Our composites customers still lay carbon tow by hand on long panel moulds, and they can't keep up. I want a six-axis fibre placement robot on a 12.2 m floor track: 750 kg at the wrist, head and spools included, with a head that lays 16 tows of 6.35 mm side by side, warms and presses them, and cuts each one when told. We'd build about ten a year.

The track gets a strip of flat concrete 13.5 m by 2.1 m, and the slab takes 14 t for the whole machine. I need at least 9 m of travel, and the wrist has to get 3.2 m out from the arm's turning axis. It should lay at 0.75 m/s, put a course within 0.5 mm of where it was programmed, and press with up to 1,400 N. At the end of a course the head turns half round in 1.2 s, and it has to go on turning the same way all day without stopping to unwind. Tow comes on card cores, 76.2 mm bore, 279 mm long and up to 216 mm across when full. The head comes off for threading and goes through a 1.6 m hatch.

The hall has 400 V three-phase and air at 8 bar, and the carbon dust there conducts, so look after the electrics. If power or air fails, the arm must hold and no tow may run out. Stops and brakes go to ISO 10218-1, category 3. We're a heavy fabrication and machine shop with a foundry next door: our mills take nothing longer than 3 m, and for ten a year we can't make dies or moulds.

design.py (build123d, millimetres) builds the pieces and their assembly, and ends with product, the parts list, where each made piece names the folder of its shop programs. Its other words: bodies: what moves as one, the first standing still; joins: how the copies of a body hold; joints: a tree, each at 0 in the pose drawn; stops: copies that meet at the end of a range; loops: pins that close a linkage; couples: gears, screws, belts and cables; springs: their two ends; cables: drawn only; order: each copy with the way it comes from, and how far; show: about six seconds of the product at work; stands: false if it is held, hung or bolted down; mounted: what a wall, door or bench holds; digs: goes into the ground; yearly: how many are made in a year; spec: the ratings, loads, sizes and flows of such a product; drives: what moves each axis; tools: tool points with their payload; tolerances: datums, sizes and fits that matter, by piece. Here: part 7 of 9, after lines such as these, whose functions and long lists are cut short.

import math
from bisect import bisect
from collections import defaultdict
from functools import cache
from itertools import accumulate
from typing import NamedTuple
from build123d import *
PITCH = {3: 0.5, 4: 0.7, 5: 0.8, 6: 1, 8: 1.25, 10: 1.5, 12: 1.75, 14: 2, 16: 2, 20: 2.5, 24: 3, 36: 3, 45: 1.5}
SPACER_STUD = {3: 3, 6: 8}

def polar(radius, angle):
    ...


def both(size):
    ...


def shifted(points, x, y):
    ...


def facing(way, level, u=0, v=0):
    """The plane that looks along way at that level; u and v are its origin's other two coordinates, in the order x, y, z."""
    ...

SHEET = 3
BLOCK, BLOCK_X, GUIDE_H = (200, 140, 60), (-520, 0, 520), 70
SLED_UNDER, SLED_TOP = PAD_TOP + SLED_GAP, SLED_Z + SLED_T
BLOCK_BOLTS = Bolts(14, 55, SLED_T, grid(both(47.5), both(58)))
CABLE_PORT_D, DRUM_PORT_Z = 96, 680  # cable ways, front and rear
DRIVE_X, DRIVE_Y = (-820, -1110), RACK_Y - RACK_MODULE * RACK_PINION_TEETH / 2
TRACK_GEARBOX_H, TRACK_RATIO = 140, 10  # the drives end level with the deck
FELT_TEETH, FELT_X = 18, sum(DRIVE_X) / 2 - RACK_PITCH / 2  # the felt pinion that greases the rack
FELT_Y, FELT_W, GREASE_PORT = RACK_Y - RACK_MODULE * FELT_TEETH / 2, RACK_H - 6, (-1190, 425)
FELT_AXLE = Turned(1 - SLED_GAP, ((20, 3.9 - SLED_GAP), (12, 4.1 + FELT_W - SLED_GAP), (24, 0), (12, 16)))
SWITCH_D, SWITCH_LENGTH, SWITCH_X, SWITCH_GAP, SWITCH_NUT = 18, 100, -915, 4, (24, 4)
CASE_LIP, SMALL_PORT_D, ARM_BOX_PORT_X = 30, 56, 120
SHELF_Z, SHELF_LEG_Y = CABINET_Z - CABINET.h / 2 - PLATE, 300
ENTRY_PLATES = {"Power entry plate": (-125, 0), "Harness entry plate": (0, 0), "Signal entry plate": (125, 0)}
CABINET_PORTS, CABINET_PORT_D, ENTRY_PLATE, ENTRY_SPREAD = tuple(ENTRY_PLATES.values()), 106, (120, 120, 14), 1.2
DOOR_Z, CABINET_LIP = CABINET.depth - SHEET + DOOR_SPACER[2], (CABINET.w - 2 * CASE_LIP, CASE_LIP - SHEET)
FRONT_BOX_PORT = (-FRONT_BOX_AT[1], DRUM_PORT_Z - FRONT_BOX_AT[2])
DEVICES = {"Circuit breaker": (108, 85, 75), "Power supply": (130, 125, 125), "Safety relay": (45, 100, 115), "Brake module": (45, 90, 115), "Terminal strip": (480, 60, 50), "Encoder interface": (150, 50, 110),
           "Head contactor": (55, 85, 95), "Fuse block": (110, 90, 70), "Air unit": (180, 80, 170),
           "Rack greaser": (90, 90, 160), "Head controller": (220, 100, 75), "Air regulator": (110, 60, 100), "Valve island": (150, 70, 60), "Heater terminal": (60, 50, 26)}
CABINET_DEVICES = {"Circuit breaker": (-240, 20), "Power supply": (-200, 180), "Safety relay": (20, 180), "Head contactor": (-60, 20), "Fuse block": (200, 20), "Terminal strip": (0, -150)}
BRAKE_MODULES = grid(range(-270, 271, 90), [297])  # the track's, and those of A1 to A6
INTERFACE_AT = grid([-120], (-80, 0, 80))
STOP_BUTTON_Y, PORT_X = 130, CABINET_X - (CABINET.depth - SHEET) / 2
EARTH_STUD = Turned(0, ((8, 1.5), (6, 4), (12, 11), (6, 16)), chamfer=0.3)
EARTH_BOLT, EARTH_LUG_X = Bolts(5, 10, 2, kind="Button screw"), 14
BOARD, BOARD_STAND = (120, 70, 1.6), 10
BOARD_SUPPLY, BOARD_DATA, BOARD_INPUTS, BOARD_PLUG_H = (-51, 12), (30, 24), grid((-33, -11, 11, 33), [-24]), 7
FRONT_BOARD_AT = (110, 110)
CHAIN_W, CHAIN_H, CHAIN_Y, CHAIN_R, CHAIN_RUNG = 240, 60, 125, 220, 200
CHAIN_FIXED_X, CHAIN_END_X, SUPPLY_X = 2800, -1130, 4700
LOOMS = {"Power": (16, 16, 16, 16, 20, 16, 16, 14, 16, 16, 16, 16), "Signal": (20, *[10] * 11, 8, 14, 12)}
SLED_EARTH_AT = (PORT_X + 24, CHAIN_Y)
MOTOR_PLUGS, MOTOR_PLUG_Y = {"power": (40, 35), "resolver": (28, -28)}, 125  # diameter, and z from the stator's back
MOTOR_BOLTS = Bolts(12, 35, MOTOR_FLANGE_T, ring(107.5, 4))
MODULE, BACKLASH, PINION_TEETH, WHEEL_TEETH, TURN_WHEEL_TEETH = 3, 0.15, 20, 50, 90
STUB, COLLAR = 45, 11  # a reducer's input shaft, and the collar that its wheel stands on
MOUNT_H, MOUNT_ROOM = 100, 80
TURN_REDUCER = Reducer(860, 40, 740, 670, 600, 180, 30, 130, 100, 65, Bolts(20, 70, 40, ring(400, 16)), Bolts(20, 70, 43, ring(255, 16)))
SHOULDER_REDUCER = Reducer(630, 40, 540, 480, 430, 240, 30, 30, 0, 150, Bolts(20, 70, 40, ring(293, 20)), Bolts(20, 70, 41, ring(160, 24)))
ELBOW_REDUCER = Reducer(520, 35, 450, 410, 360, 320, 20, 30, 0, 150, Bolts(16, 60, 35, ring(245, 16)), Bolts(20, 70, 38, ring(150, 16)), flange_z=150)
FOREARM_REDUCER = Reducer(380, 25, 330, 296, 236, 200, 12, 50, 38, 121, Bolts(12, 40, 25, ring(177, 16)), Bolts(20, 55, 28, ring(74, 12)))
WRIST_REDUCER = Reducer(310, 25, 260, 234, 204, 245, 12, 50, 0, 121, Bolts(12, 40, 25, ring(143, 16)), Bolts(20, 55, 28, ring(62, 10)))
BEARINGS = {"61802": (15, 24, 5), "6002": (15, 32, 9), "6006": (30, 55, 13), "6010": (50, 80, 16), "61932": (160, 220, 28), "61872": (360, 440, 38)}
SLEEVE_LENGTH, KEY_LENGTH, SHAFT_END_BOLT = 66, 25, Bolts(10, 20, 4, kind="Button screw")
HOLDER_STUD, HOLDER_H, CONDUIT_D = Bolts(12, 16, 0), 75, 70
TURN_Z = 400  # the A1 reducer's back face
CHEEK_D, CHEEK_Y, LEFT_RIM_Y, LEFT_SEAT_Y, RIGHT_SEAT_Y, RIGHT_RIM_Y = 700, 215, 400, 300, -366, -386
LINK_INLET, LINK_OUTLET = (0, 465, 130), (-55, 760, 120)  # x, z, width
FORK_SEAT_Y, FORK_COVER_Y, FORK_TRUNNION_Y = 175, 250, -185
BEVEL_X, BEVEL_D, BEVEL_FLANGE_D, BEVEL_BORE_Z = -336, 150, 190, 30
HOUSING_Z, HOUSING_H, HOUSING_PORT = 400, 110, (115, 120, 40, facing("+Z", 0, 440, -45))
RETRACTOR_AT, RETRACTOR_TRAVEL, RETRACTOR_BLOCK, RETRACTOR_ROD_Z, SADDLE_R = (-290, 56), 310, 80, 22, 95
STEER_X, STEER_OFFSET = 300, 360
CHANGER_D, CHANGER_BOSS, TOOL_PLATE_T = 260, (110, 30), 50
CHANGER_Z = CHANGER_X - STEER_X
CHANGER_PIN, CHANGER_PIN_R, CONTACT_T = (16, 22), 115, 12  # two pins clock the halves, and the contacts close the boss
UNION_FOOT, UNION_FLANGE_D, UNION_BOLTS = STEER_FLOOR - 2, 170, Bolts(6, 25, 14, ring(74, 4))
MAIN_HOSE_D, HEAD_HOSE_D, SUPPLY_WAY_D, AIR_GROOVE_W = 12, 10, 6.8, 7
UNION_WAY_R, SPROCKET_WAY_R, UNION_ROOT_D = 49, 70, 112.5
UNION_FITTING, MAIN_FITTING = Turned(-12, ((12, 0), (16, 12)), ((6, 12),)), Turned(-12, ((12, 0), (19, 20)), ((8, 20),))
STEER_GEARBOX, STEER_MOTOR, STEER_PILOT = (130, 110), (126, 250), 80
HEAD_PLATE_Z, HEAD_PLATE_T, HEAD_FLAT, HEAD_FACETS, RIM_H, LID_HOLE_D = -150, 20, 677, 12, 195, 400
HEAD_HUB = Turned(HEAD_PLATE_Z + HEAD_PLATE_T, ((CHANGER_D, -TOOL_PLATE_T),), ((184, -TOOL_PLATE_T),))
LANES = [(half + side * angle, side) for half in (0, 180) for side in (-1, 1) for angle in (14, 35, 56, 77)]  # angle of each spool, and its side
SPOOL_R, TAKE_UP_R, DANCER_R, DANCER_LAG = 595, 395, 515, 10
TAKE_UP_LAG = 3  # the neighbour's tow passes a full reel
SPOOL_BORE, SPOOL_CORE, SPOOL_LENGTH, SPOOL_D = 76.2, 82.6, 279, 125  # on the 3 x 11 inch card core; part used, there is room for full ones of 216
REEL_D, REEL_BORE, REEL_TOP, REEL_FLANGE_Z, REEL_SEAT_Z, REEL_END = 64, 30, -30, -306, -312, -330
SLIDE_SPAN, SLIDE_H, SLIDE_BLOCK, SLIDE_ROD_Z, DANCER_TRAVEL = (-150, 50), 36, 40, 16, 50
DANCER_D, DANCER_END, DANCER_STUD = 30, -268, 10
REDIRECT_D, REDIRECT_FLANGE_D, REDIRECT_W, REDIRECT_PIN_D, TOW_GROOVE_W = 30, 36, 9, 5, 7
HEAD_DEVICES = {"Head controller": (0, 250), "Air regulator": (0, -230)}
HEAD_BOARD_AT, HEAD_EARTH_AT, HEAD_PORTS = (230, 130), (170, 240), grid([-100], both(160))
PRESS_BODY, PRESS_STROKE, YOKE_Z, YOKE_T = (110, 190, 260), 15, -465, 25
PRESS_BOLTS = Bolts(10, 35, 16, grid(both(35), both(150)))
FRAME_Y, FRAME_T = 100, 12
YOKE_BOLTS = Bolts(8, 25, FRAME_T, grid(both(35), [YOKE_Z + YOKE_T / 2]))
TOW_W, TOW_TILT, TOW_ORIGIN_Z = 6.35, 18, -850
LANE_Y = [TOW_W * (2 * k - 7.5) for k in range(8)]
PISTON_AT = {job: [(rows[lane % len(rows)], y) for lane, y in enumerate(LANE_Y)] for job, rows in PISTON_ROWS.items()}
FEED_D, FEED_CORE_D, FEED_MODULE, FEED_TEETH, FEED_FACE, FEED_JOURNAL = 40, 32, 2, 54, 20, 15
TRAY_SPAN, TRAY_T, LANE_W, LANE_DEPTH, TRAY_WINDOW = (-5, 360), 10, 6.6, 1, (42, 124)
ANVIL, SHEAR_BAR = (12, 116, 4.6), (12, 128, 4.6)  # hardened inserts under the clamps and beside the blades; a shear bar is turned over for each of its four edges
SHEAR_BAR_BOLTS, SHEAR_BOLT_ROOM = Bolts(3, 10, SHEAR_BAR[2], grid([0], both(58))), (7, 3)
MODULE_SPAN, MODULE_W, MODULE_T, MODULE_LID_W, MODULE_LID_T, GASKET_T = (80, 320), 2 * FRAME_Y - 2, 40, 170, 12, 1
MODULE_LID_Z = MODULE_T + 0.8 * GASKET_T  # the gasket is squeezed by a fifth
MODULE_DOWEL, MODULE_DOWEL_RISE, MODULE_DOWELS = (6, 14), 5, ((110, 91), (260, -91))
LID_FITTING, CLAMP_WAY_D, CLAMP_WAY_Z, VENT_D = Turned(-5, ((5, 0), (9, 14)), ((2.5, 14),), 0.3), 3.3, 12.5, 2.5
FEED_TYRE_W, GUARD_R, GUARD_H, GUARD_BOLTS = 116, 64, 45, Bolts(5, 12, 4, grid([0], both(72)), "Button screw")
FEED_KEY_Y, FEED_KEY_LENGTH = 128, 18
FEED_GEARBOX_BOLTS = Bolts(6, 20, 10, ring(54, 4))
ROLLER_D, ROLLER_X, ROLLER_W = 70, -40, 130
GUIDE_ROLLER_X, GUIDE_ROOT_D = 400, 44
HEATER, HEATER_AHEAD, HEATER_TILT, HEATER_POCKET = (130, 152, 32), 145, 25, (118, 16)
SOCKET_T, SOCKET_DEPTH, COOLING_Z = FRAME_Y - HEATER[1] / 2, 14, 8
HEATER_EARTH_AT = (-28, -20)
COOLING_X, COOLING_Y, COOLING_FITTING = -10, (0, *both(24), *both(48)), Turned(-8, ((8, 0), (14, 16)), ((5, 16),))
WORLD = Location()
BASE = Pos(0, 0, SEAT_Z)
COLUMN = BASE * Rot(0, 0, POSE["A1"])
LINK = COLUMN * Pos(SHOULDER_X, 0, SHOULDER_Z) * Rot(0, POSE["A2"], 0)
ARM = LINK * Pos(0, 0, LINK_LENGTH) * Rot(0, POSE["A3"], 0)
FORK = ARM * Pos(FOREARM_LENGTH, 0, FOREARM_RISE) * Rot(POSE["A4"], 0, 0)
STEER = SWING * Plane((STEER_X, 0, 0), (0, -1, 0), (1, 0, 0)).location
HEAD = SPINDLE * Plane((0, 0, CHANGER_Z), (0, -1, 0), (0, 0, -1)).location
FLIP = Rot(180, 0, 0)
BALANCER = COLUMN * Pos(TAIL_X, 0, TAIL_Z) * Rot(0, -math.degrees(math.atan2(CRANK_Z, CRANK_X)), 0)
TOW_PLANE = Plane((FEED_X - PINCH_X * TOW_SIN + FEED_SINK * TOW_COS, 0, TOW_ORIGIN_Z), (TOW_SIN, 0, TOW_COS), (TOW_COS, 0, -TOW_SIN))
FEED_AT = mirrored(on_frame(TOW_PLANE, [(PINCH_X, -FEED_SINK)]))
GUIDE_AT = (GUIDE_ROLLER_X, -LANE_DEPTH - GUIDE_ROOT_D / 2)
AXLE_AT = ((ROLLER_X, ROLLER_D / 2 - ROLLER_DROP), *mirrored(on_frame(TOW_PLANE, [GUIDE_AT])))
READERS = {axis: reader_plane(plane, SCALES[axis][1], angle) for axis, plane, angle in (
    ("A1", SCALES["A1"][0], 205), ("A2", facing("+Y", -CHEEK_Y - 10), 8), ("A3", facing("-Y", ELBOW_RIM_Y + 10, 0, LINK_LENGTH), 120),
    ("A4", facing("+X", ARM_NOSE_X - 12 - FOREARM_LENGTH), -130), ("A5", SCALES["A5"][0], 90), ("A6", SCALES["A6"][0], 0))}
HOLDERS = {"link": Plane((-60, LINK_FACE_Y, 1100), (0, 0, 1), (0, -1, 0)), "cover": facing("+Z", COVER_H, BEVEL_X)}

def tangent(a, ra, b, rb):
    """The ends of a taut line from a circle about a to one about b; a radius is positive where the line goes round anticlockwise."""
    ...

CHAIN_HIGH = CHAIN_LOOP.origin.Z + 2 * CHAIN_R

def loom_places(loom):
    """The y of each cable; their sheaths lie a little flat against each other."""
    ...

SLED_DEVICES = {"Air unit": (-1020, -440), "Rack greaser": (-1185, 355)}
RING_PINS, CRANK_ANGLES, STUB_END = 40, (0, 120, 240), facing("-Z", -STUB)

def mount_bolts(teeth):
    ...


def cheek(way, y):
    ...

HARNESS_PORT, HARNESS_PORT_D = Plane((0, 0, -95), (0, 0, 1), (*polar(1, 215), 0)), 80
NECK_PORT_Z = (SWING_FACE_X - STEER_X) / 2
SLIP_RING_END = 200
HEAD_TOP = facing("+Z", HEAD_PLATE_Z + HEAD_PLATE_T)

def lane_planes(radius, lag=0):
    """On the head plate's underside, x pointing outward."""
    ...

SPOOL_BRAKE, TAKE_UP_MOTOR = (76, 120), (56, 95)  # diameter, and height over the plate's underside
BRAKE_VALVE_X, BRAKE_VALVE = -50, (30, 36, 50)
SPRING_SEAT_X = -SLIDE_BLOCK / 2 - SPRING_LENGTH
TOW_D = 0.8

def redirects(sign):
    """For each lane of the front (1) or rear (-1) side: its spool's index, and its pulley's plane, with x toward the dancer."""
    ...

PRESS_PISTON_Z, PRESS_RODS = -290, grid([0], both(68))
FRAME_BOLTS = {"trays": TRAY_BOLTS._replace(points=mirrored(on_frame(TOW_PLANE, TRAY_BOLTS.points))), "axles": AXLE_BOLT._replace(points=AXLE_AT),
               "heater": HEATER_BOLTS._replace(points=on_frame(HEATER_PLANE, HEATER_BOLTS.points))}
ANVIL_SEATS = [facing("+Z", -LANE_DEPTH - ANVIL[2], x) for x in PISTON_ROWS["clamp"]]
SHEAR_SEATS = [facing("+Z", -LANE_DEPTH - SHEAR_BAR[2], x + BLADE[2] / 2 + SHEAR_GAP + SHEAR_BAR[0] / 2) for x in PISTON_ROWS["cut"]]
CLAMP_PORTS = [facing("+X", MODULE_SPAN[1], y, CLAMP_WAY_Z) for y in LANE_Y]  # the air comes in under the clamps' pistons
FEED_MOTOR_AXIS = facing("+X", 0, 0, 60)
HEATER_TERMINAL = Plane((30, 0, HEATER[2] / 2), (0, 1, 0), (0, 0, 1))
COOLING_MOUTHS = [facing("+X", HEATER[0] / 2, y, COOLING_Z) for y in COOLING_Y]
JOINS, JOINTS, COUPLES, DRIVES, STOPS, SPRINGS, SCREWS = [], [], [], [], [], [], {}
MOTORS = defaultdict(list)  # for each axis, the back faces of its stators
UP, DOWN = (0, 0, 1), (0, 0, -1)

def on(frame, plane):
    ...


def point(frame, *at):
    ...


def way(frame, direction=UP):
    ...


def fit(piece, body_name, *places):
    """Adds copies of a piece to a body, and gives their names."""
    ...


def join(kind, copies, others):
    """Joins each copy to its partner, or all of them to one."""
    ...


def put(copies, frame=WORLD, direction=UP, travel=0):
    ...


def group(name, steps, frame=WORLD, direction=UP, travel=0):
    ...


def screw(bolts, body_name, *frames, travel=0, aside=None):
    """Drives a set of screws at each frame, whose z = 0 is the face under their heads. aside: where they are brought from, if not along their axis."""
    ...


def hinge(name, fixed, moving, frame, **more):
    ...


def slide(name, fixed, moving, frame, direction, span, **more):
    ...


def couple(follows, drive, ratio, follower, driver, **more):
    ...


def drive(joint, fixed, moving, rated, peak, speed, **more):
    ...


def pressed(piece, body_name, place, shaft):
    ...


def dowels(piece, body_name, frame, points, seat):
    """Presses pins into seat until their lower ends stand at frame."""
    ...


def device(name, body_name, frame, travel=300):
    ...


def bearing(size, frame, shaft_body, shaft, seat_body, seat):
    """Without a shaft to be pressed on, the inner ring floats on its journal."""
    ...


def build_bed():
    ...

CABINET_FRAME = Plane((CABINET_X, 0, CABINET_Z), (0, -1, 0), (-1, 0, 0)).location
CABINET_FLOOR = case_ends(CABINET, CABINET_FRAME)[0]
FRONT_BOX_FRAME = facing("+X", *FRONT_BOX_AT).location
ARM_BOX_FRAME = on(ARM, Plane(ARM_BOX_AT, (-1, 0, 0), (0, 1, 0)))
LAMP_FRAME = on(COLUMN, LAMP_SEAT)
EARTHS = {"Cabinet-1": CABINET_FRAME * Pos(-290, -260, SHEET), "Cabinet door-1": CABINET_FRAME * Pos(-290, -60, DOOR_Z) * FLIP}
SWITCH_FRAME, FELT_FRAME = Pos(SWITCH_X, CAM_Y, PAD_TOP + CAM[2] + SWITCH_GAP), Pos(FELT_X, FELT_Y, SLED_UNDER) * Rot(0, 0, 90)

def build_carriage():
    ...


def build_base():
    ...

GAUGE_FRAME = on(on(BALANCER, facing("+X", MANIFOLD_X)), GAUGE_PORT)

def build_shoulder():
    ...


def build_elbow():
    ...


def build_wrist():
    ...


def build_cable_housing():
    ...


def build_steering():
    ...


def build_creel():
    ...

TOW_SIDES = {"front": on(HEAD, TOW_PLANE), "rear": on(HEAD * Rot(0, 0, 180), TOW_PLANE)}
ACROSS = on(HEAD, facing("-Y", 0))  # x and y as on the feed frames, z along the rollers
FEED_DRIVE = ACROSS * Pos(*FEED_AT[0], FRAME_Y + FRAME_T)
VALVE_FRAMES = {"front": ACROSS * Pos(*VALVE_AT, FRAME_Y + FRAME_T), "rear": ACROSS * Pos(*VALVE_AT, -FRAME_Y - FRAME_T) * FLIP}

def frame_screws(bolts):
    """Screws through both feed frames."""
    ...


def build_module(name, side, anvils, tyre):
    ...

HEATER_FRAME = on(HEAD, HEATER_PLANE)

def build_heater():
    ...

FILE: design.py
def build_feed_unit():
    slide("compaction", "head", "feed unit", HEAD * Pos(0, 0, YOKE_Z), DOWN, both(PRESS_STROKE))
    cylinder, ram = fit("Compaction cylinder", "head", HEAD), fit("Compaction ram", "feed unit", HEAD)
    drive("compaction", cylinder, ram, 1557, 1930, 200)
    STOPS.extend({"joint": "compaction", "at": end, "between": ram + cylinder} for end in both(PRESS_STROKE))
    frames = fit("Feed frame", "feed unit", ACROSS * Pos(0, 0, -FRAME_Y - FRAME_T), ACROSS * Pos(0, 0, FRAME_Y))
    steps, modules = put(frames[:1]), []
    for k, (name, side) in enumerate(TOW_SIDES.items(), 1):
        tray, anvils = fit("Guide tray", "feed unit", side), fit("Anvil", "feed unit", *(on(side, seat) for seat in ANVIL_SEATS))
        join("glue", anvils, tray)
        pinning = dowels("Module dowel", "feed unit", side * Pos(0, 0, MODULE_DOWEL_RISE - MODULE_DOWEL[1]), MODULE_DOWELS, tray)
        bars = [on(side, seat) for seat in SHEAR_SEATS]
        inserts = put(anvils + fit("Shear bar", "feed unit", *bars), side, UP, 10) + screw(SHEAR_BAR_BOLTS, "feed unit", *(place * Pos(0, 0, SHEAR_BAR[2]) for place in bars))
        steps += group(f"{name} tray", put(tray) + inserts + pinning, side, UP, 200)
        modules += build_module(name, side, anvils, f"Feed tyre-{k}")
    idlers = {"compaction roller": ACROSS * Pos(*AXLE_AT[0]), **{f"{name} guide roller": on(side, facing("+Y", 0, *GUIDE_AT)) for name, side in TOW_SIDES.items()}}
    for name, place in idlers.items():
        hinge(name, "feed unit", name, place)
        core, axle = fit("Roller core" if name == "compaction roller" else "Guide roller", name, place), fit("Axle", "feed unit", place)
        building = put(core)
        for end in (place, place * FLIP):
            building += put(bearing("6002", end * Pos(0, 0, -ROLLER_W / 2), "feed unit", axle, name, core), end, DOWN, 20)
        if name == "compaction roller":
            tyre = fit("Roller tyre", name, place * Pos(0, 0, -ROLLER_W / 2))
            join("glue", tyre, core)
            building += put(tyre, place, UP, 140)
        building += put(axle, place, UP, 180)
        for end in (place, place * FLIP):
            building += put(fit("Axle spacer", "feed unit", end), end, UP, 40)
        steps += group(name, building, ACROSS, UP, 220)
    rollers = {"feed": ACROSS * Pos(*FEED_AT[0]), "rear feed": ACROSS * Pos(*FEED_AT[1]) * Rot(0, 0, 180 / FEED_TEETH)}
    shafts = {name: fit("Feed roller", name, place) for name, place in rollers.items()}
    for name, place in rollers.items():
        tyre = fit("Feed tyre", name, place * Pos(0, 0, -FEED_TYRE_W / 2))
        join("glue", tyre, shafts[name])
        steps[1:1] = group(f"{name} roller", put(shafts[name]) + put(tyre, place, UP, 220), ACROSS, UP, 60)
    steps += put(frames[1:], ACROSS, UP, 60) + frame_screws(FRAME_BOLTS["trays"]) + frame_screws(FRAME_BOLTS["axles"]) + modules + build_heater()
    gears = {}
    for name, place in rollers.items():
        hinge(name, "feed unit", name, place)
        for end, frame in zip((place * FLIP, place), frames):
            steps += put(bearing("6002", end * Pos(0, 0, FRAME_Y), name, shafts[name], "feed unit", [frame]), end, UP, 60)
        gears[name] = pressed("Feed gear", name, place * Pos(0, 0, -FEED_KEY_Y - FEED_FACE / 2), shafts[name])
        steps += put(pressed("Key 15", name, place * Pos(0, 0, -FEED_KEY_Y), shafts[name]), place, (1, 0, 0), 10) + put(gears[name], place, DOWN, 40)
    couple("rear feed", "feed", -1, gears["rear feed"], gears["feed"])
    guard = ACROSS * Pos(0, FEED_AT[0][1], -FRAME_Y - FRAME_T) * FLIP
    steps += put(fit("Gear guard", "feed unit", guard), guard, UP, 50) + screw(GUARD_BOLTS, "feed unit", guard * Pos(0, 0, GUARD_BOLTS.grip))
    steps += put(pressed("Key 15", "feed", rollers["feed"] * Pos(0, 0, FEED_KEY_Y), shafts["feed"]), ACROSS, (1, 0, 0), 10)
    gearbox, quill = fit("Feed gearbox", "feed unit", FEED_DRIVE), pressed("Feed quill", "feed", FEED_DRIVE, shafts["feed"])
    drive("feed", gearbox, quill, 11, 30, 2500)
    steps += put(gearbox + quill + fit("Feed motor", "feed unit", FEED_DRIVE), ACROSS, UP, 50) + screw(FEED_GEARBOX_BOLTS, "feed unit", FEED_DRIVE * Pos(0, 0, FEED_GEARBOX_BOLTS.grip))
    for place in VALVE_FRAMES.values():
        steps += device("Valve island", "feed unit", place)
    hanging = put(cylinder + ram, HEAD, DOWN, 400) + screw(PRESS_BOLTS, "head", on(HEAD, facing("-Z", HEAD_PLATE_Z - PRESS_BOLTS.grip)))
    return hanging + group("feed unit", steps, HEAD, DOWN, 200) + frame_screws(YOKE_BOLTS)


ORDER = build_bed() + build_carriage() + build_base() + build_shoulder() + build_elbow() + build_wrist() + build_cable_housing() + build_steering()
ORDER += group("head", build_creel() + build_feed_unit(), HEAD, DOWN, 100)


# ---------------------------------------------------------------- cables, hoses and tows

CABLES, ENTRY_HOLES = [], defaultdict(list)
POWER, SIGNAL, CONTROL, AIR, SHEATH, EARTH = "#d8552a rubber", "#4f8f3c rubber", "grey rubber", "#3f78c8 plastic", "black rubber", "#9ab82c plastic"


def run(body_name, frame, *stations):
    """Stations (x, y, z, and the heading there) of a cable on one body."""
    return [(body_name, Vector(point(frame, *s[:3])), Vector(way(frame, s[3:]))) for s in stations]


def backward(stations):
    return [(body_name, at, -heading) for body_name, at, heading in stations[::-1]]


def cable(d, finish, stations):
    CABLES.append({"d": d, "finish": finish, "through": [[body_name, [round(v, 1) for v in at], [round(v, 3) for v in heading]] for body_name, at, heading in stations]})


def beside(stations, u, v):
    """The way of the cable that lies at (u, v) in a bundle."""
    side, before, moved = Plane((0, 0, 0), z_dir=stations[0][2]).x_dir, stations[0][2], []
    for body_name, at, heading in stations:
        side -= (before + heading) * (side.dot(heading) / (1 + before.dot(heading)))
        moved.append((body_name, at + side * u + heading.cross(side) * v, heading))
        before = heading
    return moved


def packed(sizes):
    """Places (u, v) for round cables side by side, the first ones in the middle."""
    places = []
    for d in sizes:
        spiral = (polar(k / 40, 9 * k) for k in range(4000))
        places.append(next(p for p in spiral if all(math.dist(p, q) >= (d + other) / 2 for q, other in zip(places, sizes))))
    return places


def plug(axis, k, kind, body_name):
    return run(body_name, MOTORS[axis][k], (0, MOTOR_PLUG_Y, MOTOR_PLUGS[kind][1], 0, -1, 0))


def reader_lead(axis, body_name, frame, side=1):
    return run(body_name, on(frame, READERS[axis]), (25 * side, 0, 12, -side, 0, 0))


def socket(name, body_name, frame, x=0, y=0):
    return run(body_name, frame, (x, y, DEVICES[name][2] - 6 * (x == y == 0), 0, 0, -1))


def in_cabinet(name, x=0, y=0):
    return socket(name, "carriage", CABINET_FRAME * Pos(*CABINET_DEVICES[name], SHEET), x, y)


def brake_module(k, x=0, y=0):
    return socket("Brake module", "carriage", CABINET_FRAME * Pos(*BRAKE_MODULES[k], SHEET), x, y)


def sealed(plate, d, stations):
    """Gives a cable that runs upright through these stations its hole in an entry plate."""
    x, y, _ = Plane(CABINET_FLOOR * Pos(*ENTRY_PLATES[plate])).to_local_coords(stations[0][1])
    ENTRY_HOLES[plate].append((d, (round(x, 1), round(y, 1))))
    return stations


def on_sled(name, x=0):
    return socket(name, "carriage", Pos(*SLED_DEVICES[name], SLED_TOP), x)


def interface(k, x=0):
    return socket("Encoder interface", "carriage", FRONT_BOX_FRAME * Pos(*INTERFACE_AT[k], SHEET), x)


def air_port(x, z):
    """On the air unit's inner side, behind the hole in the shelf's leg."""
    return run("carriage", WORLD, (PORT_X + x, SLED_DEVICES["Air unit"][1] + DEVICES["Air unit"][1] / 2 - 1, z, 0, -1, 0))


def on_lug(body_name, frame):
    return run(body_name, frame, (EARTH_LUG_X, 0, EARTH_BOLT.grip, *DOWN))


def on_board(body_name, frame, at):
    return run(body_name, frame, (*at, BOARD_STAND + BOARD[2] + BOARD_PLUG_H, *DOWN))


def arch(d, finish, start, end, height):
    """A lead that rises from one socket and comes down on another."""
    (body_name, a, down), (_, b, _) = start[-1], end[0]
    cable(d, finish, backward(start) + [(body_name, (a + b) / 2 - down * height, (b - a).normalized())] + end)


# The way of the harness, leg by leg. It crosses A1, A2, A3 and A5 on their axes; the loop round the retractor pays out for A4.
HARNESS_FRAME = on(COLUMN, cheek("-Y", RIGHT_SEAT_Y)) * HARNESS_PORT.location
LOOP_Z, WRIST_Y = HOUSING_Z + 74, FORK_COVER_Y + HOLDERS["cover"].origin.Z + HOLDER_H
LEGS = {"cabinet": run("carriage", WORLD, (PORT_X, 0, 920, *DOWN), (PORT_X, 0, SHELF_Z, *DOWN)),
        "drum": run("carriage", WORLD, (-830, 0, DRUM_PORT_Z, 1, 0, 0), (-250, 0, DRUM_PORT_Z, 1, 0, 0)),
        "A1": run("carriage", BASE, (0, 0, 20, *UP)) + run("column", COLUMN, (0, 0, TURN_Z + MOUNT_H, *UP)),
        "column": run("column", COLUMN, (125, 0, 660, 1, 0, 0.3), (215, -140, 745, 0.1, -1, 0.6)) + run("column", HARNESS_FRAME, (0, 0, 370, *DOWN), (0, 0, 120, *DOWN)),
        "A2": run("link", LINK, (0, -150, 0, 0, 1, 0), (0, -30, 125, *UP), (0, -30, 350, *UP)),
        "link": run("link", LINK, (-35, -200, 610, -0.1, -0.8, 0.6)),
        "elbow conduit": run("link", LINK, (-55, -370, 735, 0, -0.8, 0.6), (-60, -470 - HOLDER_H, 1100, *UP), (-35, -540, 1360, 0.4, 0, 1)) + run("arm", ARM, (300, -450, 135, 0.8, 0.5, 0.35), (460, -220, 305, 0.25, 0.83, 0.5)),
        "housing": run("arm", ARM, (450, -65, 402, -0.55, 0.55, 0.6), (320, -35, LOOP_Z, -1, -0.1, 0))
        + run("retractor", ARM, (-215, -75, LOOP_Z, -1, 0, 0), (RETRACTOR_AT[0] - (RETRACTOR_BLOCK + CONDUIT_D) / 2 - 5, 66, LOOP_Z, 0, 1, 0), (-195, 215, LOOP_Z, 1, -0.12, 0)),
        "wrist conduit": run("arm", ARM, (250, 152, LOOP_Z, 1, -0.2, 0), (540, 92, LOOP_Z, 1, -0.1, 0)) + run("fork", FORK, (BEVEL_X - 30, WRIST_Y, 0, 1, 0, 0), (0, WRIST_Y, 0, 1, 0, 0)),
        "neck": run("swing", STEER, (-200, 0, NECK_PORT_Z, 1, 0, 0), (-100, 0, NECK_PORT_Z, 1, 0, 0))}
FRONT_BOARD, ARM_BOARD, HEAD_BOARD = FRONT_BOX_FRAME * Pos(*FRONT_BOARD_AT, SHEET), ARM_BOX_FRAME * Pos(0, 0, SHEET), on(HEAD, HEAD_TOP) * Pos(*HEAD_BOARD_AT)
MOTOR_LEADS = {"power": (16, POWER), "resolver": (7, SIGNAL)}


def into_front_box(k):
    x, y = FRONT_BOX_PORT
    return run("carriage", FRONT_BOX_FRAME, (x + 12 * k, y, -200, *UP), (x + 12 * k, y, 40, *UP))


def to_front_board(k):
    x, y = FRONT_BOX_PORT
    return into_front_box(k) + run("carriage", FRONT_BOX_FRAME, (x + 20 * k - 25, y + 65, 100, 0, 1, 0)) + on_board("carriage", FRONT_BOARD, BOARD_INPUTS[k + 2] if k else BOARD_SUPPLY)


def to_interface(k):
    return into_front_box(5 * k - 3) + run("carriage", FRONT_BOX_FRAME, (0, INTERFACE_AT[k][1], 165, -1, 0, 0)) + interface(k, 45)


def to_arm_board(side, k, at):
    return run("arm", ARM_BOX_FRAME, (ARM_BOX_PORT_X * side, 9 * k, -60, *UP), (ARM_BOX_PORT_X * side, 9 * k, 35, *UP), ((ARM_BOX_PORT_X * side + at[0]) / 2, at[1] / 2, 75, -side, 0, 0)) + on_board("arm", ARM_BOARD, at)


def lay_harness():
    """Each cable: diameter, finish, its first and last leg, and its way on from there."""
    mouth, bend = UNION_FOOT - MAIN_FITTING.outside[-1][1], 4 * MAIN_HOSE_D
    leads = [(14, POWER, "cabinet", "neck", run("swing", STEER, (31, 0, UNION_FOOT, *UP))), (8, SIGNAL, "cabinet", "neck", run("swing", STEER, (0, 0, UNION_FOOT, *UP))),
             (14, SHEATH, "cabinet", "neck", run("swing", STEER, (0, 25, -50, 1, 0, 0), (140, 0, NECK_PORT_Z, 1, 0, 0), (290, 160, -110, 1, 0.3, -0.5), (STEER_OFFSET, STEER_MOTOR[0] / 2 + 20, -STEER_GEARBOX[1] - 40, 0, -1, 0))),
             (8, AIR, "drum", "neck", run("swing", STEER, (-UNION_WAY_R, 0, UNION_FOOT - UNION_FITTING.outside[-1][1], *UP))),
             (MAIN_HOSE_D, AIR, "drum", "neck", run("swing", STEER, (UNION_WAY_R - bend, 0, mouth - bend, 1, 0, 0), (UNION_WAY_R, 0, mouth, *UP)))]
    for kind, size in MOTOR_LEADS.items():
        for k, (axis, motor_k) in enumerate((("A3", 0), ("A3", 1), ("A4", 0), ("A5", 0))):
            lane, z = 18 * k, 320 + 14 * (kind == "resolver")
            over = run("arm", ARM, (500 - lane, 130, z, 0, 1, 0)) + run("arm", ARM, *[(380, 320 - lane, z, -1, 0, 0), (-380, 320 - lane, z, -1, 0, 0)] * (k > 1))
            leads.append((*size, "cabinet", "elbow conduit", over + plug(axis, motor_k, kind, "arm")))
    leads.append((8, CONTROL, "cabinet", "elbow conduit", run("arm", ARM, (410, -150, 345, -1, 0.2, 0)) + to_arm_board(-1, 1, BOARD_SUPPLY)))
    leads.append((6, SIGNAL, "A1", "elbow conduit", run("arm", ARM, (410, -135, 350, -1, 0.2, 0), (100, -60, 350, -1, 0.2, 0)) + to_arm_board(1, 1, BOARD_DATA)))
    for kind, size in MOTOR_LEADS.items():
        for k in (0, 1):
            x = 130 + 20 * k + 40 * (kind == "resolver")
            leads.append((*size, "cabinet", "A1", run("column", COLUMN, (x, 60, 700, 0.3, 0.7, 0.7), (x, 330, 910, 0, 1, 0.1), (x + 15, 490, 905, 0.3, 1, -0.2)) + plug("A2", k, kind, "column")))
            leads.append((*size, "cabinet", "A1", run("column", COLUMN, (-120, 50 * k - 25, 600, -1, 0, 0.1), (-x - 110, 240 * k - 120, 690, 0, k - 0.5, 1)) + plug("A1", k, kind, "column")))
    leads.append((6, SHEATH, "cabinet", "A1", run("column", COLUMN, (-200, 0, 640, -1, 0, 0.4), (-560, -120, 980, -0.2, -0.1, 1)) + run("column", LAMP_FRAME, (16, 0, 30, -1, 0, 0))))
    leads.append((8, CONTROL, "cabinet", "drum", to_front_board(0)))
    for kind, size in MOTOR_LEADS.items():
        for k in (0, 1):
            z = 645 + 20 * k + 25 * (kind == "resolver")
            out = run("carriage", WORLD, (PORT_X, 200, z, 0, 1, 0), (PORT_X + 13, 600, z, 0, 1, 0), ((DRIVE_X[k] + PORT_X) / 2, 730, z + 75, 1 - 2 * k, 0, 1))
            leads.append((*size, "cabinet", "cabinet", out + plug("track", k, kind, "carriage")))
    for side, z, end in ((-1, 708, run("carriage", WORLD, (PORT_X - 38, -405, 722, 0, -1, 0)) + on_sled("Air unit")), (-1, 718, run("carriage", WORLD, (SWITCH_X, -500, 700, 0.2, -1, -0.5)) + run("carriage", SWITCH_FRAME, (0, 0, SWITCH_LENGTH, *DOWN))), (1, 718, on_sled("Rack greaser"))):
        over = run("carriage", WORLD, (PORT_X - 25, 200 * side, z, 0, side, 0), (PORT_X - 25, 320 * side, z, 0, side, 0))
        leads.append((6, CONTROL, "cabinet", "cabinet", over + end))
    # the counterbalance's pressure switch; its lead crosses by the tail pin
    along = run("cylinder", BALANCER, (130, 75, -20, 1, 0, 0.2), (640, 105, 20, 1, 0.2, 0)) + run("cylinder", GAUGE_FRAME, (-31.5, 0, 28, 1, 0, 0))
    leads.append((6, CONTROL, "cabinet", "A1", run("column", COLUMN, (-200, 20, 640, -1, 0, 0.4), (-600, 75, 870, -1, 0, 0.8)) + along))
    leads.append((6, SIGNAL, "cabinet", "drum", to_interface(0)))
    # the read heads of A1 to A3 lead back to the front box
    outside = run("column", COLUMN, (-200, -20, 620, -1, 0, 0.3), (-560, -230, 848, -0.1, -1, 0), (-585, -325, 790, 0, 0, -1), (-570, -320, 660, 0.3, 0, -1))
    leads += [(6, SHEATH, "A1", "A1", outside + reader_lead("A1", "column", COLUMN)),
              (6, SHEATH, "A1", "A2", run("link", LINK, (0, 130, LINK_INLET[1], 0, 1, 0.2), (200, 205, 470, 1, -0.2, 0), (320, -60, 330, 0.3, -1, -0.6)) + reader_lead("A2", "link", LINK, -1)),
              (6, SHEATH, "A1", "link", run("link", LINK, (-100, -385, 745, -0.2, -1, 0.5), (-205, -400, 900, -0.3, 0.2, 1), (-262, -320, 1250, -0.25, 0.2, 1), (-268, -235, 1520, 0.4, 0.1, 1)) + reader_lead("A3", "link", LINK))]
    trunk, ends = sum(LEGS.values(), []), dict(zip(LEGS, accumulate(map(len, LEGS.values()))))
    for (d, finish, first, last, onward), (u, v) in zip(leads, packed([lead[0] for lead in leads])):
        along = beside(trunk, u, v)[ends[first] - len(LEGS[first]):ends[last]]
        if finish == AIR:
            start = run("carriage", WORLD, (PORT_X + 35 + u, -120, 655 + v, 0, -1, 0)) + air_port(35 + u, 655 + v)
        elif first == "cabinet":
            start = in_cabinet("Terminal strip", 2.5 * u + 15 * math.copysign(1, u))
            along[:ends[first]] = sealed("Harness entry plate", d, beside(LEGS[first], ENTRY_SPREAD * u, ENTRY_SPREAD * v))
        else:
            start = to_interface(1) if finish == SIGNAL else to_front_board({"A1": 1, "A2": -1, "link": -2}[last])
        cable(d, finish, backward(start) + along + onward)
    for stations in (LEGS["elbow conduit"], LEGS["housing"][1:] + LEGS["wrist conduit"]):
        cable(CONDUIT_D, SHEATH, stations)
    # The other read heads lead to the arm box: A5's in a free loop of 1030, of which half a turn of A4 takes 950; those of A4 and A6 through the wrist conduit.
    sag = run("fork", FORK, (-850, -225, 60, 0.3, -0.2, -1), (-720, -215, -40, 1, 0, 0), (-520, -180, 95, 0.8, 0.3, 0.6), (-250, -135, 185, 1, 0, 0))
    cable(10, SHEATH, backward(to_arm_board(-1, -1, BOARD_INPUTS[0])) + run("arm", ARM, (400, -140, 332, 1, 0, 0), (700, -150, 290, 1, -0.4, -0.5)) + sag + reader_lead("A5", "fork", FORK))
    back = run("fork", FORK, (60, WRIST_Y - 30, 70, 0, -0.4, 1), (-60, 278, 190, -1, -0.2, 0.1), (-560, 130, 150, -1, -0.1, 0), (-870, 60, 212, -1, -0.6, 0.1), (-945, -120, 200, 0, -1, -0.6), (-945, -238, 40, 0, 0, -1))
    on_round = run("swing", STEER, (-215, 110, -30, 0.5, 0.6, 0.7), (-90, 200, 90, 1, 0.2, 0.6), (100, 190, 170, 1, -0.5, 0.2))
    for d, side, k, at, end in ((8, -1, 0, BOARD_INPUTS[1], back + reader_lead("A4", "fork", FORK, -1)), (6, 1, -1, BOARD_INPUTS[3], on_round + reader_lead("A6", "swing", STEER, -1))):
        under = run("arm", ARM, (270, -150 - 6 * side, 372, 1, -0.3, 0), (440, -165 - 6 * side, 368, 1, 0.3, 0))
        cable(d, SHEATH, backward(to_arm_board(side, k, at)) + under + beside(trunk, *polar(28, 90 + 12 * side))[ends["elbow conduit"]:ends["wrist conduit"]] + end)


def wire_carriage():
    for loom, side, pitch, finish in (("Power", 1, 20, POWER), ("Signal", -1, 16, "#a3b23c rubber")):
        ends = [(d, run("carriage", WORLD, (CHAIN_END_X, side * CHAIN_Y + y, CHAIN_HIGH, 1, 0, 0))) for d, y in zip(LOOMS[loom], loom_places(loom))]
        if loom == "Signal":
            d, start = ends.pop(0)
            cable(d, AIR, start + run("carriage", WORLD, (PORT_X - 30, -SHELF_LEG_Y, 645, 0, -1, -0.2)) + air_port(-30, 638))
        for k, (d, start) in enumerate(ends):
            u, v = pitch * (k % 3 - 1), pitch * (k // 3 - (len(ends) - 1) // 3 / 2)
            rise = start + sealed(f"{loom} entry plate", d, run("carriage", WORLD, *((PORT_X + u, side * CHAIN_Y + v, z, *UP) for z in (SHELF_Z, 950))))
            if loom == "Signal" and k == len(ends) - 1:  # the cell's stop circuit
                cable(d, finish, rise + run("carriage", CABINET_FRAME, (75, 90, 205, -0.3, 1, 0)) + in_cabinet("Safety relay", 12))
            else:
                cable(d, finish, rise + in_cabinet("Terminal strip", -side * 160 - v, -u))
    grease = run("carriage", WORLD, (GREASE_PORT[0] - 15, GREASE_PORT[1] - 35, 712, 0.3, 1, 0), (GREASE_PORT[0], GREASE_PORT[1] - 8, 640, *DOWN), (*GREASE_PORT, SLED_TOP, *DOWN), (*GREASE_PORT, SLED_UNDER, *DOWN),
                 (GREASE_PORT[0] + 45, GREASE_PORT[1], 440, 1, 0, 0), (FELT_X - 70, GREASE_PORT[1] + 10, 450, 1, 0.2, 0))
    cable(6, SHEATH, backward(on_sled("Rack greaser", -30)) + grease + run("carriage", FELT_FRAME, (-12, 0, -14, 1, 0, 0)))
    wires = (("Terminal strip", 16, "Circuit breaker", -16), ("Circuit breaker", 16, "Power supply", -16), ("Power supply", 45, "Fuse block", -45),  # 400 V, 24 V
             ("Fuse block", 40, "Terminal strip", 100), ("Fuse block", -20, "Safety relay", 20),  # 24 V branches
             ("Circuit breaker", 40, "Head contactor", -20), ("Head contactor", 0, "Terminal strip", -112),  # 230 V to the head
             ("Safety relay", -20, "Head contactor", 20), ("Safety relay", -13, "Terminal strip", -96))  # its coil; safe stop and dump valve
    for k, (start, x0, end, x1) in enumerate(wires):
        arch(8 if k < 3 else 6, CONTROL, in_cabinet(start, x0), in_cabinet(end, x1), 76 + 3 * k)
    # two fused 24 V lines and the safety relay's two channels run from module to module; each module's output, and its control and feedback lines, go to the terminal strip
    for source, x, y, height, modules in (("Fuse block", 2, 32, 110, (2, 1, 0)), ("Fuse block", 22, 32, 70, (6, 5, 4, 3)), ("Safety relay", -6, 18, 110, range(len(BRAKE_MODULES))[::-1])):
        before = in_cabinet(source, x, 30)
        for k in modules:
            arch(6, CONTROL, before, brake_module(k, 12, y), height)
            before, height = brake_module(k, -12, y), 33
    for k, (x, _) in enumerate(BRAKE_MODULES):
        for finish, side in ((CONTROL, -1), (SIGNAL, 1)):
            arch(6, finish, brake_module(k, 12 * side, -30), in_cabinet("Terminal strip", x / 3 + 6 * side, 20), 135)
    cabinet, leaf = (run("carriage", frame, (0, 0, EARTH_STUD.outside[-1][1], *DOWN)) for frame in EARTHS.values())
    arch(6, EARTH, in_cabinet("Terminal strip", -236), cabinet, 80)
    cable(4, EARTH, backward(in_cabinet("Terminal strip", -223)) + leaf)
    sled = Pos(*SLED_EARTH_AT, SLED_TOP)
    cable(8, EARTH, backward(on_lug("carriage", sled)) + sealed("Power entry plate", 8, run("carriage", sled, (EARTH_LUG_X, 0, 440, *UP))) + in_cabinet("Terminal strip", -210))
    cable(6, CONTROL, backward(in_cabinet("Safety relay")) + run("carriage", CABINET_FRAME, (0, STOP_BUTTON_Y, DOOR_Z + SHEET - 50, *UP)))
    arch(6, SIGNAL, on_board("carriage", FRONT_BOARD, BOARD_DATA), interface(2), 105)
    for k in (1, 2):
        arch(6, SIGNAL, interface(k - 1, -45), interface(k, -30), 45)

def wire_head():
    top = on(HEAD, HEAD_TOP)
    controller, regulator = (lambda x, name=name: socket(name, "head", top * Pos(*HEAD_DEVICES[name]), x) for name in HEAD_DEVICES)
    port_z, ring_z, contact_z = HEAD_HUB.start + 30, CHANGER_Z - SLIP_RING_END, CONTACT_T - CHANGER_BOSS[1]
    # from the slip ring to the master's contacts and its lock valve; from the tool plate's contacts to the controller
    for d, finish, x, y in ((12, POWER, 8, -22), (6, SIGNAL, -8, -13), (4, CONTROL, 0, 15)):
        cable(d, finish, run("head", HEAD, (x, y, ring_z, *DOWN), (x, y, contact_z, *DOWN)))
        if finish != CONTROL:
            cable(d, finish, run("head", HEAD, (x, y, -TOOL_PLATE_T, *DOWN), (x, 40, port_z, 0, 1, 0), (x, HEAD_DEVICES["Head controller"][1] - 49, port_z, 0, 1, 0)))
    for d, x, y in ((6, 5, SPROCKET_WAY_R), (HEAD_HOSE_D, -5, -SPROCKET_WAY_R)):
        cable(d, AIR, run("head", HEAD, (0, y, -TOOL_PLATE_T, *DOWN), (x, y - 45, port_z, 0, -1, 0), (x, HEAD_DEVICES["Air regulator"][1] + 29, port_z, 0, -1, 0)))
    arch(6, CONTROL, controller(90), on_board("head", HEAD_BOARD, BOARD_SUPPLY), 85)
    arch(6, SIGNAL, controller(80), on_board("head", HEAD_BOARD, BOARD_DATA), 95)
    arch(4, EARTH, controller(103), on_lug("head", top * Pos(*HEAD_EARTH_AT)), 75)
    cable(6, CONTROL, backward(controller(70)) + run("head", top, (175, 0, 135, 0, -1, 0)) + regulator(0))
    # air runs from spindle to spindle round each half of the creel; so does the bus of the brakes' valves, while that of the dancers' sensors runs round the whole creel
    brakes, winders = lane_planes(SPOOL_R), lane_planes(TAKE_UP_R, TAKE_UP_LAG)
    for side in (-1, 1):
        for finish, before, planes, x, height, along in ((AIR, regulator(20 * side), brakes, 0, SPOOL_BRAKE[1], 1), (AIR, regulator(30 * side), winders, 0, TAKE_UP_MOTOR[1], 1),
                                                         (CONTROL, controller(20 * side), brakes, BRAKE_VALVE_X, SPOOL_BRAKE[1], -1)):
            for plane in sorted((p for p in planes if p.origin.X * side > 0), key=lambda p: along * p.origin.Y):
                inlet, outlet = (run("head", on(HEAD, plane), (x, y * side * along, height, *DOWN)) for y in both(10))
                arch(4, finish, before, inlet, 42)
                before = outlet
    before = backward(on_board("head", HEAD_BOARD, BOARD_INPUTS[3])) + run("head", top, (20, 165, 60, -1, 0, 0), (HEAD_PORTS[1][0] + 17, HEAD_PORTS[1][1], 0, *DOWN), (HEAD_PORTS[1][0] + 17, HEAD_PORTS[1][1], -HEAD_PLATE_T - 26, *DOWN))
    for plane in sorted(lane_planes(DANCER_R, DANCER_LAG), key=lambda p: math.atan2(p.origin.X, -p.origin.Y)):
        inlet, outlet = (run("head", on(HEAD, plane), (SPRING_SEAT_X - 10, y, -SLIDE_ROD_Z - 4, 1, 0, 0)) for y in both(6))
        a, b, up = before[-1][1], inlet[0][1], Vector(way(HEAD))
        inward = Plane(HEAD).to_local_coords((a + b) / 2) * -0.17
        cable(3, CONTROL, before + [("head", (a + b) / 2 + Vector(way(HEAD, (inward.X, inward.Y, 0))) * math.hypot(inward.X, inward.Y) - up * 12, (b - a).normalized())] + inlet)
        before = backward(outlet)

    def through(start, port, k):
        """From a socket over the plate, and down the kth of seven places in a port, where no tow runs."""
        x, y = shifted([polar(17, 360 * k / 7)], *HEAD_PORTS[port])[0]
        a = Plane(top).to_local_coords(start[0][1])
        return backward(start) + run("head", top, (-185 if a.Y * y < 0 else (a.X + x) / 2, (a.Y + y) / 2, 128 + 4 * k, x - a.X, y - a.Y, 0), (x, y, 70, *DOWN), (x, y, -70, *DOWN))

    cable(10, POWER, through(controller(-95), 0, 5) + run("head", HEAD, (-40, -215, -480, 0.7, -0.1, -0.7)) + run("feed unit", on(FEED_DRIVE, FEED_MOTOR_AXIS), (41, 0, 225, -1, 0, 0)))
    terminal = on(HEATER_FRAME, HEATER_TERMINAL)
    cable(10, SHEATH, through(controller(-75), 1, 2) + run("feed unit", HEAD, (40, 225, -560, 0.7, 0, -1)) + run("feed unit", HEATER_FRAME, (125, 75, 70, 0.2, -1, -0.7), (HEATER_TERMINAL.origin.X + 24, 15, 31, -1, 0, 0)))
    cable(8, AIR, through(regulator(45), 0, 6) + run("feed unit", HEAD, (70, -150, -470, 1, 0, -0.7), (225, -125, -590, 0.4, 0.4, -1)) + run("feed unit", on(HEATER_FRAME, COOLING_MOUTHS[0]), (0, 0, COOLING_FITTING.outside[-1][1], *DOWN)))
    arch(2.5, EARTH, socket("Heater terminal", "feed unit", terminal, -20), on_lug("feed unit", HEATER_FRAME * Pos(*HEATER_EARTH_AT, HEATER[2] / 2)), 22)
    for side in (-1, 1):  # live to one socket, neutral to the other
        x, z = HEATER_TERMINAL.origin.X + 14, HEATER[2] / 2
        cable(4, "white plastic", run("feed unit", HEATER_FRAME, (x, side * (HEATER[1] + SOCKET_DEPTH) / 2, z, *UP), (x, side * 58, z + 20, 0, -side, 0), (x, side * DEVICES["Heater terminal"][0] / 2, z + 20, 0, -side, 0)))
    # the compaction cylinder: air above and below its piston, and its stroke sensor
    for d, finish, start, k, y, z in ((6, AIR, regulator(-45), 1, -40, 20), (6, AIR, regulator(-51), 2, -40, -20), (4, CONTROL, controller(-105), 5, 40, 0)):
        cable(d, finish, through(start, y > 0, k) + run("head", HEAD, (-30, math.copysign(PRESS_BODY[1] / 2, y), PRESS_PISTON_Z + z, 0, -y, 0)))
    for k, (side, island) in enumerate(zip(("rear", "front"), VALVE_FRAMES.values())):
        edge = DEVICES["Valve island"][1] / 2 - 1
        for d, finish, start, x in ((6, CONTROL, through(controller(-58 + 15 * k), k, 3), -30), (8, AIR, through(regulator(-38 + 75 * k), k, 4), 30)):
            cable(d, finish, start + run("feed unit", island, (x, edge * (1 - 2 * k), 35, 0, 2 * k - 1, 0)))
        for row, (job, places) in enumerate(PISTON_AT.items()):
            for lane, (x, y) in enumerate(places):
                nipple, lid = LID_FITTING.outside[-1][1], MODULE_LID_Z + MODULE_LID_T
                valve = run("feed unit", island, (17 * lane - 60, 22 * (row - 1) * (1 - 2 * k), DEVICES["Valve island"][2], *UP))
                bow = run("feed unit", TOW_SIDES[side], (x + 30, -165, lid + nipple + 42 + 5 * lane, -0.2, 1, 0.3))
                if job == "clamp":
                    end = run("feed unit", on(TOW_SIDES[side], CLAMP_PORTS[lane]), (-20, 50, nipple + 26, 0.5, -1, 0.2), (0, 0, nipple, *DOWN))
                else:
                    end = run("feed unit", TOW_SIDES[side], (x, y, lid + nipple, *DOWN))
                cable(4, "white plastic" if job == "clamp" else "#c8283c plastic", valve + bow + end)


def thread_tows():
    """From each spool round its take-up reel, where the film stays, out and round its dancer, in to its pulley, and down through its groove in the guide roller and its lane to the compaction roller."""
    creel = list(zip(lane_planes(SPOOL_R), lane_planes(TAKE_UP_R, TAKE_UP_LAG), lane_planes(DANCER_R, DANCER_LAG)))
    reach = (REDIRECT_D + TOW_D) / 2
    for side, sign in (("front", 1), ("rear", -1)):
        for (k, pulley), y in zip(redirects(sign), LANE_Y):
            hand, z, stations = LANES[k][1], pulley.origin.Z + reach, []
            centres = [tuple(plane.origin)[:2] for plane in (*creel[k], pulley)]
            radii = [-hand * SPOOL_D / 2, -hand * (REEL_D + TOW_D) / 2, hand * (DANCER_D + TOW_D) / 2, 0]
            spans = [[Vector(*end, z) for end in tangent(*pair)] for pair in zip(centres, radii, centres[1:], radii[1:])]
            headings, carriers = [(b - a).normalized() for a, b in spans], ("head", "head", f"dancer {k + 1}", "head")
            for n, ((a, b), heading) in enumerate(zip(spans, headings)):
                if n:  # the middle of the wrap
                    out = (headings[n - 1] - heading).normalized()
                    stations += run(carriers[n], HEAD, (*(Vector(*centres[n], z) + out * abs(radii[n])), *Vector(0, 0, radii[n]).cross(out)))
                stations += run(carriers[n], HEAD, (*a, *heading)) + run(carriers[n + 1], HEAD, (*b, *heading))
            stations += run("head", on(HEAD, pulley), (-reach, 0, 0, *DOWN))
            stations += run("feed unit", HEAD, (sign * (AXLE_AT[1][0] + (GUIDE_ROOT_D + TOW_D) / 2), -sign * y, AXLE_AT[1][1], *DOWN))
            stations += run("feed unit", TOW_SIDES[side], *((x, y, -LANE_DEPTH / 2, -1, 0, 0) for x in (GUIDE_ROLLER_X, *TRAY_SPAN[::-1])))
            x, z = shifted([polar((ROLLER_D + TOW_D) / 2, -TOW_TILT)], *AXLE_AT[0])[0]
            cable(TOW_D, "black plastic", stations + run("feed unit", HEAD, (x, -sign * y, z, *-TOW_PLANE.x_dir)))


lay_harness()
wire_carriage()
wire_head()
thread_tows()


# ---------------------------------------------------------------- pieces

S235, S355, C45, ALLOY_STEEL, CASE_STEEL = "mild steel S235", "structural steel S355", "steel C45", "alloy steel 42CrMo4", "case-hardening steel 16MnCr5"
IRON, AL6061, AL7075, AL5052 = "ductile iron", "aluminium 6061-T6", "aluminium 7075-T6", "aluminium 5052-H32"
WHITE, BLACK, BLUE, LIGHT_GREY, STONE_GREY = "#ecebe6 paint", "#222226 paint", "#1b3388 paint", "#d6d8dc paint", "#a5a498 paint"
GUIDE, RACK_SET = "linear roller guide size 55 with wipers and oil reservoirs", "rack and pinion set, pitch 10, hardened and ground"
CHAIN, PLANETARY = "steel energy chain 240 x 60, self-supporting over 5.5 m at 8 kg/m, harnessed with its cables", "planetary gearbox 10:1, 1200 Nm"
SERVO = "AC servo motor 400 V 50 Nm 32 A with shaft seal, 24 V brake and resolver"
SHORT_SERVO = "AC servo motor 400 V 30 Nm 20 A with shaft seal, 24 V brake and resolver"
BEVEL_BOX, ROLLER_RING = "bevel gearbox 1:1, 400 Nm", "crossed roller bearing RU228"
STEER_DRIVE = "AC servo motor 400 V 12 Nm 9 A with brake, encoder and 40:1 planetary gearbox, 700 Nm, with slotted flange"
FEED_SERVO = "AC servo motor 230 V 750 W with encoder and 5:1 right-angle gearbox"
SLIP_RING, PRESS = "nested slip ring, 5 x 30 A and 24 signal ways", "double-acting guided air cylinder, bore 63, stroke 30, with stroke sensor"
BRAKE_SPINDLE, WINDER = "spring-applied, air-released tension brake with spindle, bearings and 24 V proportional valve", "air motor with slip clutch, 0.3 Nm"
REDIRECT = "flanged guide pulley 30 x 7 with ball bearing, in its fork"
DANCER_SLIDE = "sprung miniature slide with urethane stops and position sensor"
FELT_SET, RETRACTOR = "felt lubricating pinion, pitch 10, on its hollow axle", "sprung conduit retractor NW 70, stroke 310"
TENSIONER = "eccentric belt tensioner with flanged roller and ball bearings"
REDUCERS = {"Turn": (TURN_REDUCER, TURN_WHEEL_TEETH, 520), "Shoulder": (SHOULDER_REDUCER, WHEEL_TEETH, 370), "Elbow": (ELBOW_REDUCER, 0, 360), "Forearm": (FOREARM_REDUCER, 0, 115), "Wrist": (WRIST_REDUCER, 0, 88)}  # with their mass in kg


def made(material, finish, **more):
    return {"material": material, "finish": finish, **more}


def bought(name, kilograms, finish="steel", **more):
    return {"bought": name, "grams": round(1000 * kilograms, 1), "finish": finish, **more}


def thread(male, d, z0, z1, pitch=0, plane=Plane.XY, at=(0, 0)):
    return {"male": male, "d": d, "pitch": pitch or PITCH[d], "from": point(plane.location, *at, z0), "to": point(plane.location, *at, z1)}


def tapped(bolts, plane):
    return [thread(False, bolts.d, 0, -bolts.depth, plane=plane, at=at) for at in bolts.points]


def stud(bolts, z=0):
    return [thread(True, bolts.d, z, z - bolts.length)]


def spacer(d, length):
    return bought(f"hexagon spacer M{d} x {length}, male-female", 22e-6 * d * d * length, threads=[thread(True, d, 0, -SPACER_STUD[d]), thread(False, d, length, length - 2 * d)])


def reducer_pieces(name, size, mount_teeth, kilograms):
    unit = f"cycloidal reducer {size.ratio}:1, flange {size.flange_d}, with main bearings and seals"
    return {f"{name} pin ring": bought(unit, 0.4 * kilograms, WHITE, threads=tapped(mount_bolts(mount_teeth), facing("-Z", 0)) if mount_teeth else []),
            f"{name} carrier": bought(unit, 0.39 * kilograms, threads=tapped(size.carrier_bolts, facing("+Z", size.length))),
            f"{name} disc": bought(unit, 0.075 * kilograms), f"{name} main bearing": bought(unit, 0.022 * kilograms),
            f"{name} lip seal": bought(unit, 0.001 * kilograms, "black rubber"),
            **({f"{name} inner lip seal": bought(unit, 0.0002 * kilograms, "black rubber", material="rubber")} if size.bore else {}),
            f"{name} input": bought(unit, 1e-5 * (size.stub_d ** 2 - size.bore ** 2) * (STUB + size.back_t), threads=tapped(SHAFT_END_BOLT, STUB_END) * (size == WRIST_REDUCER))}


def race_piece(size, share):
    small, large, width = BEARINGS[size]
    return bought(f"sealed ball bearing {size}-2RS, {small} x {large} x {width}", share * 4.6e-6 * (large ** 2 - small ** 2) * width)


def screw_piece(bolts):
    if bolts.kind == "Anchor":
        return bought(f"concrete screw anchor {bolts.d}", 0.15)
    return {"bought": f"{dict(Screw='ISO4762', Bolt='ISO4017').get(bolts.kind, 'ISO7380')} M{bolts.d}x{bolts.length}"}


PIECES = {
    "Sleeper": made(S355, BLUE),
    "Jack pad": bought("steel levelling pad 56 x 6", 0.12),
    "Grout": bought("non-shrink machine grout", 7.4, STONE_GREY),
    "Beam": made(S355, BLUE),
    "Rail pad": made(S355, "steel"),
    "End plate": made(S235, BLUE),
    "Splice plate": made(S235, BLUE),
    "Skirt": made(S235, BLUE),
    "Trough": made(S235, BLUE),
    "Rail": bought(GUIDE, 37),
    "End rail": bought(GUIDE, 18.5),
    "Guide block": bought(GUIDE, 5.5, threads=tapped(BLOCK_BOLTS, facing("+Z", GUIDE_H))),
    "Rack": bought(RACK_SET, 27),
    "End rack": bought(RACK_SET, 13.5),
    "Switch cam": made(S235, "zinc steel"),
    "Felt axle": bought(FELT_SET, 0.15, threads=[thread(True, *FELT_AXLE.outside[-1], 0)]),
    "Felt pinion": bought(FELT_SET, 0.03, "grey felt", material="felt"),
    "Rack pinion": bought(RACK_SET, 1.7),
    "Track buffer": bought("polyurethane buffer 125 x 125, 1.6 kJ, with M12 stud", 1.3, "black plastic", threads=stud(HOLDER_STUD)),
    "Chain run": bought(CHAIN, 36, "blackened steel"),
    "Chain loop": bought(CHAIN, 19, "blackened steel"),
    "Power loom run": bought(CHAIN, 40, "#d8552a plastic"),
    "Power loom loop": bought(CHAIN, 12.5, "#d8552a plastic"),
    "Signal loom run": bought(CHAIN, 16, "#a3b23c plastic"),
    "Signal loom loop": bought(CHAIN, 5, "#a3b23c plastic"),
    "Sled": made(S235, BLUE),
    "Drum": made(S235, BLUE),
    "Deck": made(S235, BLUE),
    "Gusset": made(S235, BLUE),
    "Striker": made(S235, BLUE),
    "Shelf leg": made(S235, BLUE),
    "Shelf": made(S235, BLUE),
    "Chain cover": made(S235, BLUE),
    "Box plate": made(S235, BLUE),
    "Track gearbox": bought(PLANETARY, 22, BLACK, threads=tapped(MOTOR_BOLTS, facing("+Z", TRACK_GEARBOX_H))),
    "Track sun": bought(PLANETARY, 1.6),
    "Track planet carrier": bought(PLANETARY, 4),
    "Cabinet": made(S235, LIGHT_GREY),
    "Cabinet floor": made(S235, LIGHT_GREY),
    "Cabinet roof": made(S235, LIGHT_GREY),
    "Cabinet door": made(S235, LIGHT_GREY),
    "Cabinet lip": made(S235, LIGHT_GREY),
    "Door rib": made(S235, LIGHT_GREY),
    "Door gasket": made("foam", "black rubber"),
    "Door spacer": bought("spacer sleeve 6.4 x 12 x 4", 0.003),
    "Stop button": bought("emergency stop button 22 mm, two break contacts 24 V 3 A", 0.12, "red plastic", threads=[{"male": True, "d": 22, "pitch": 1, "from": [0, 0, 0], "to": [0, 0, -50]}]),
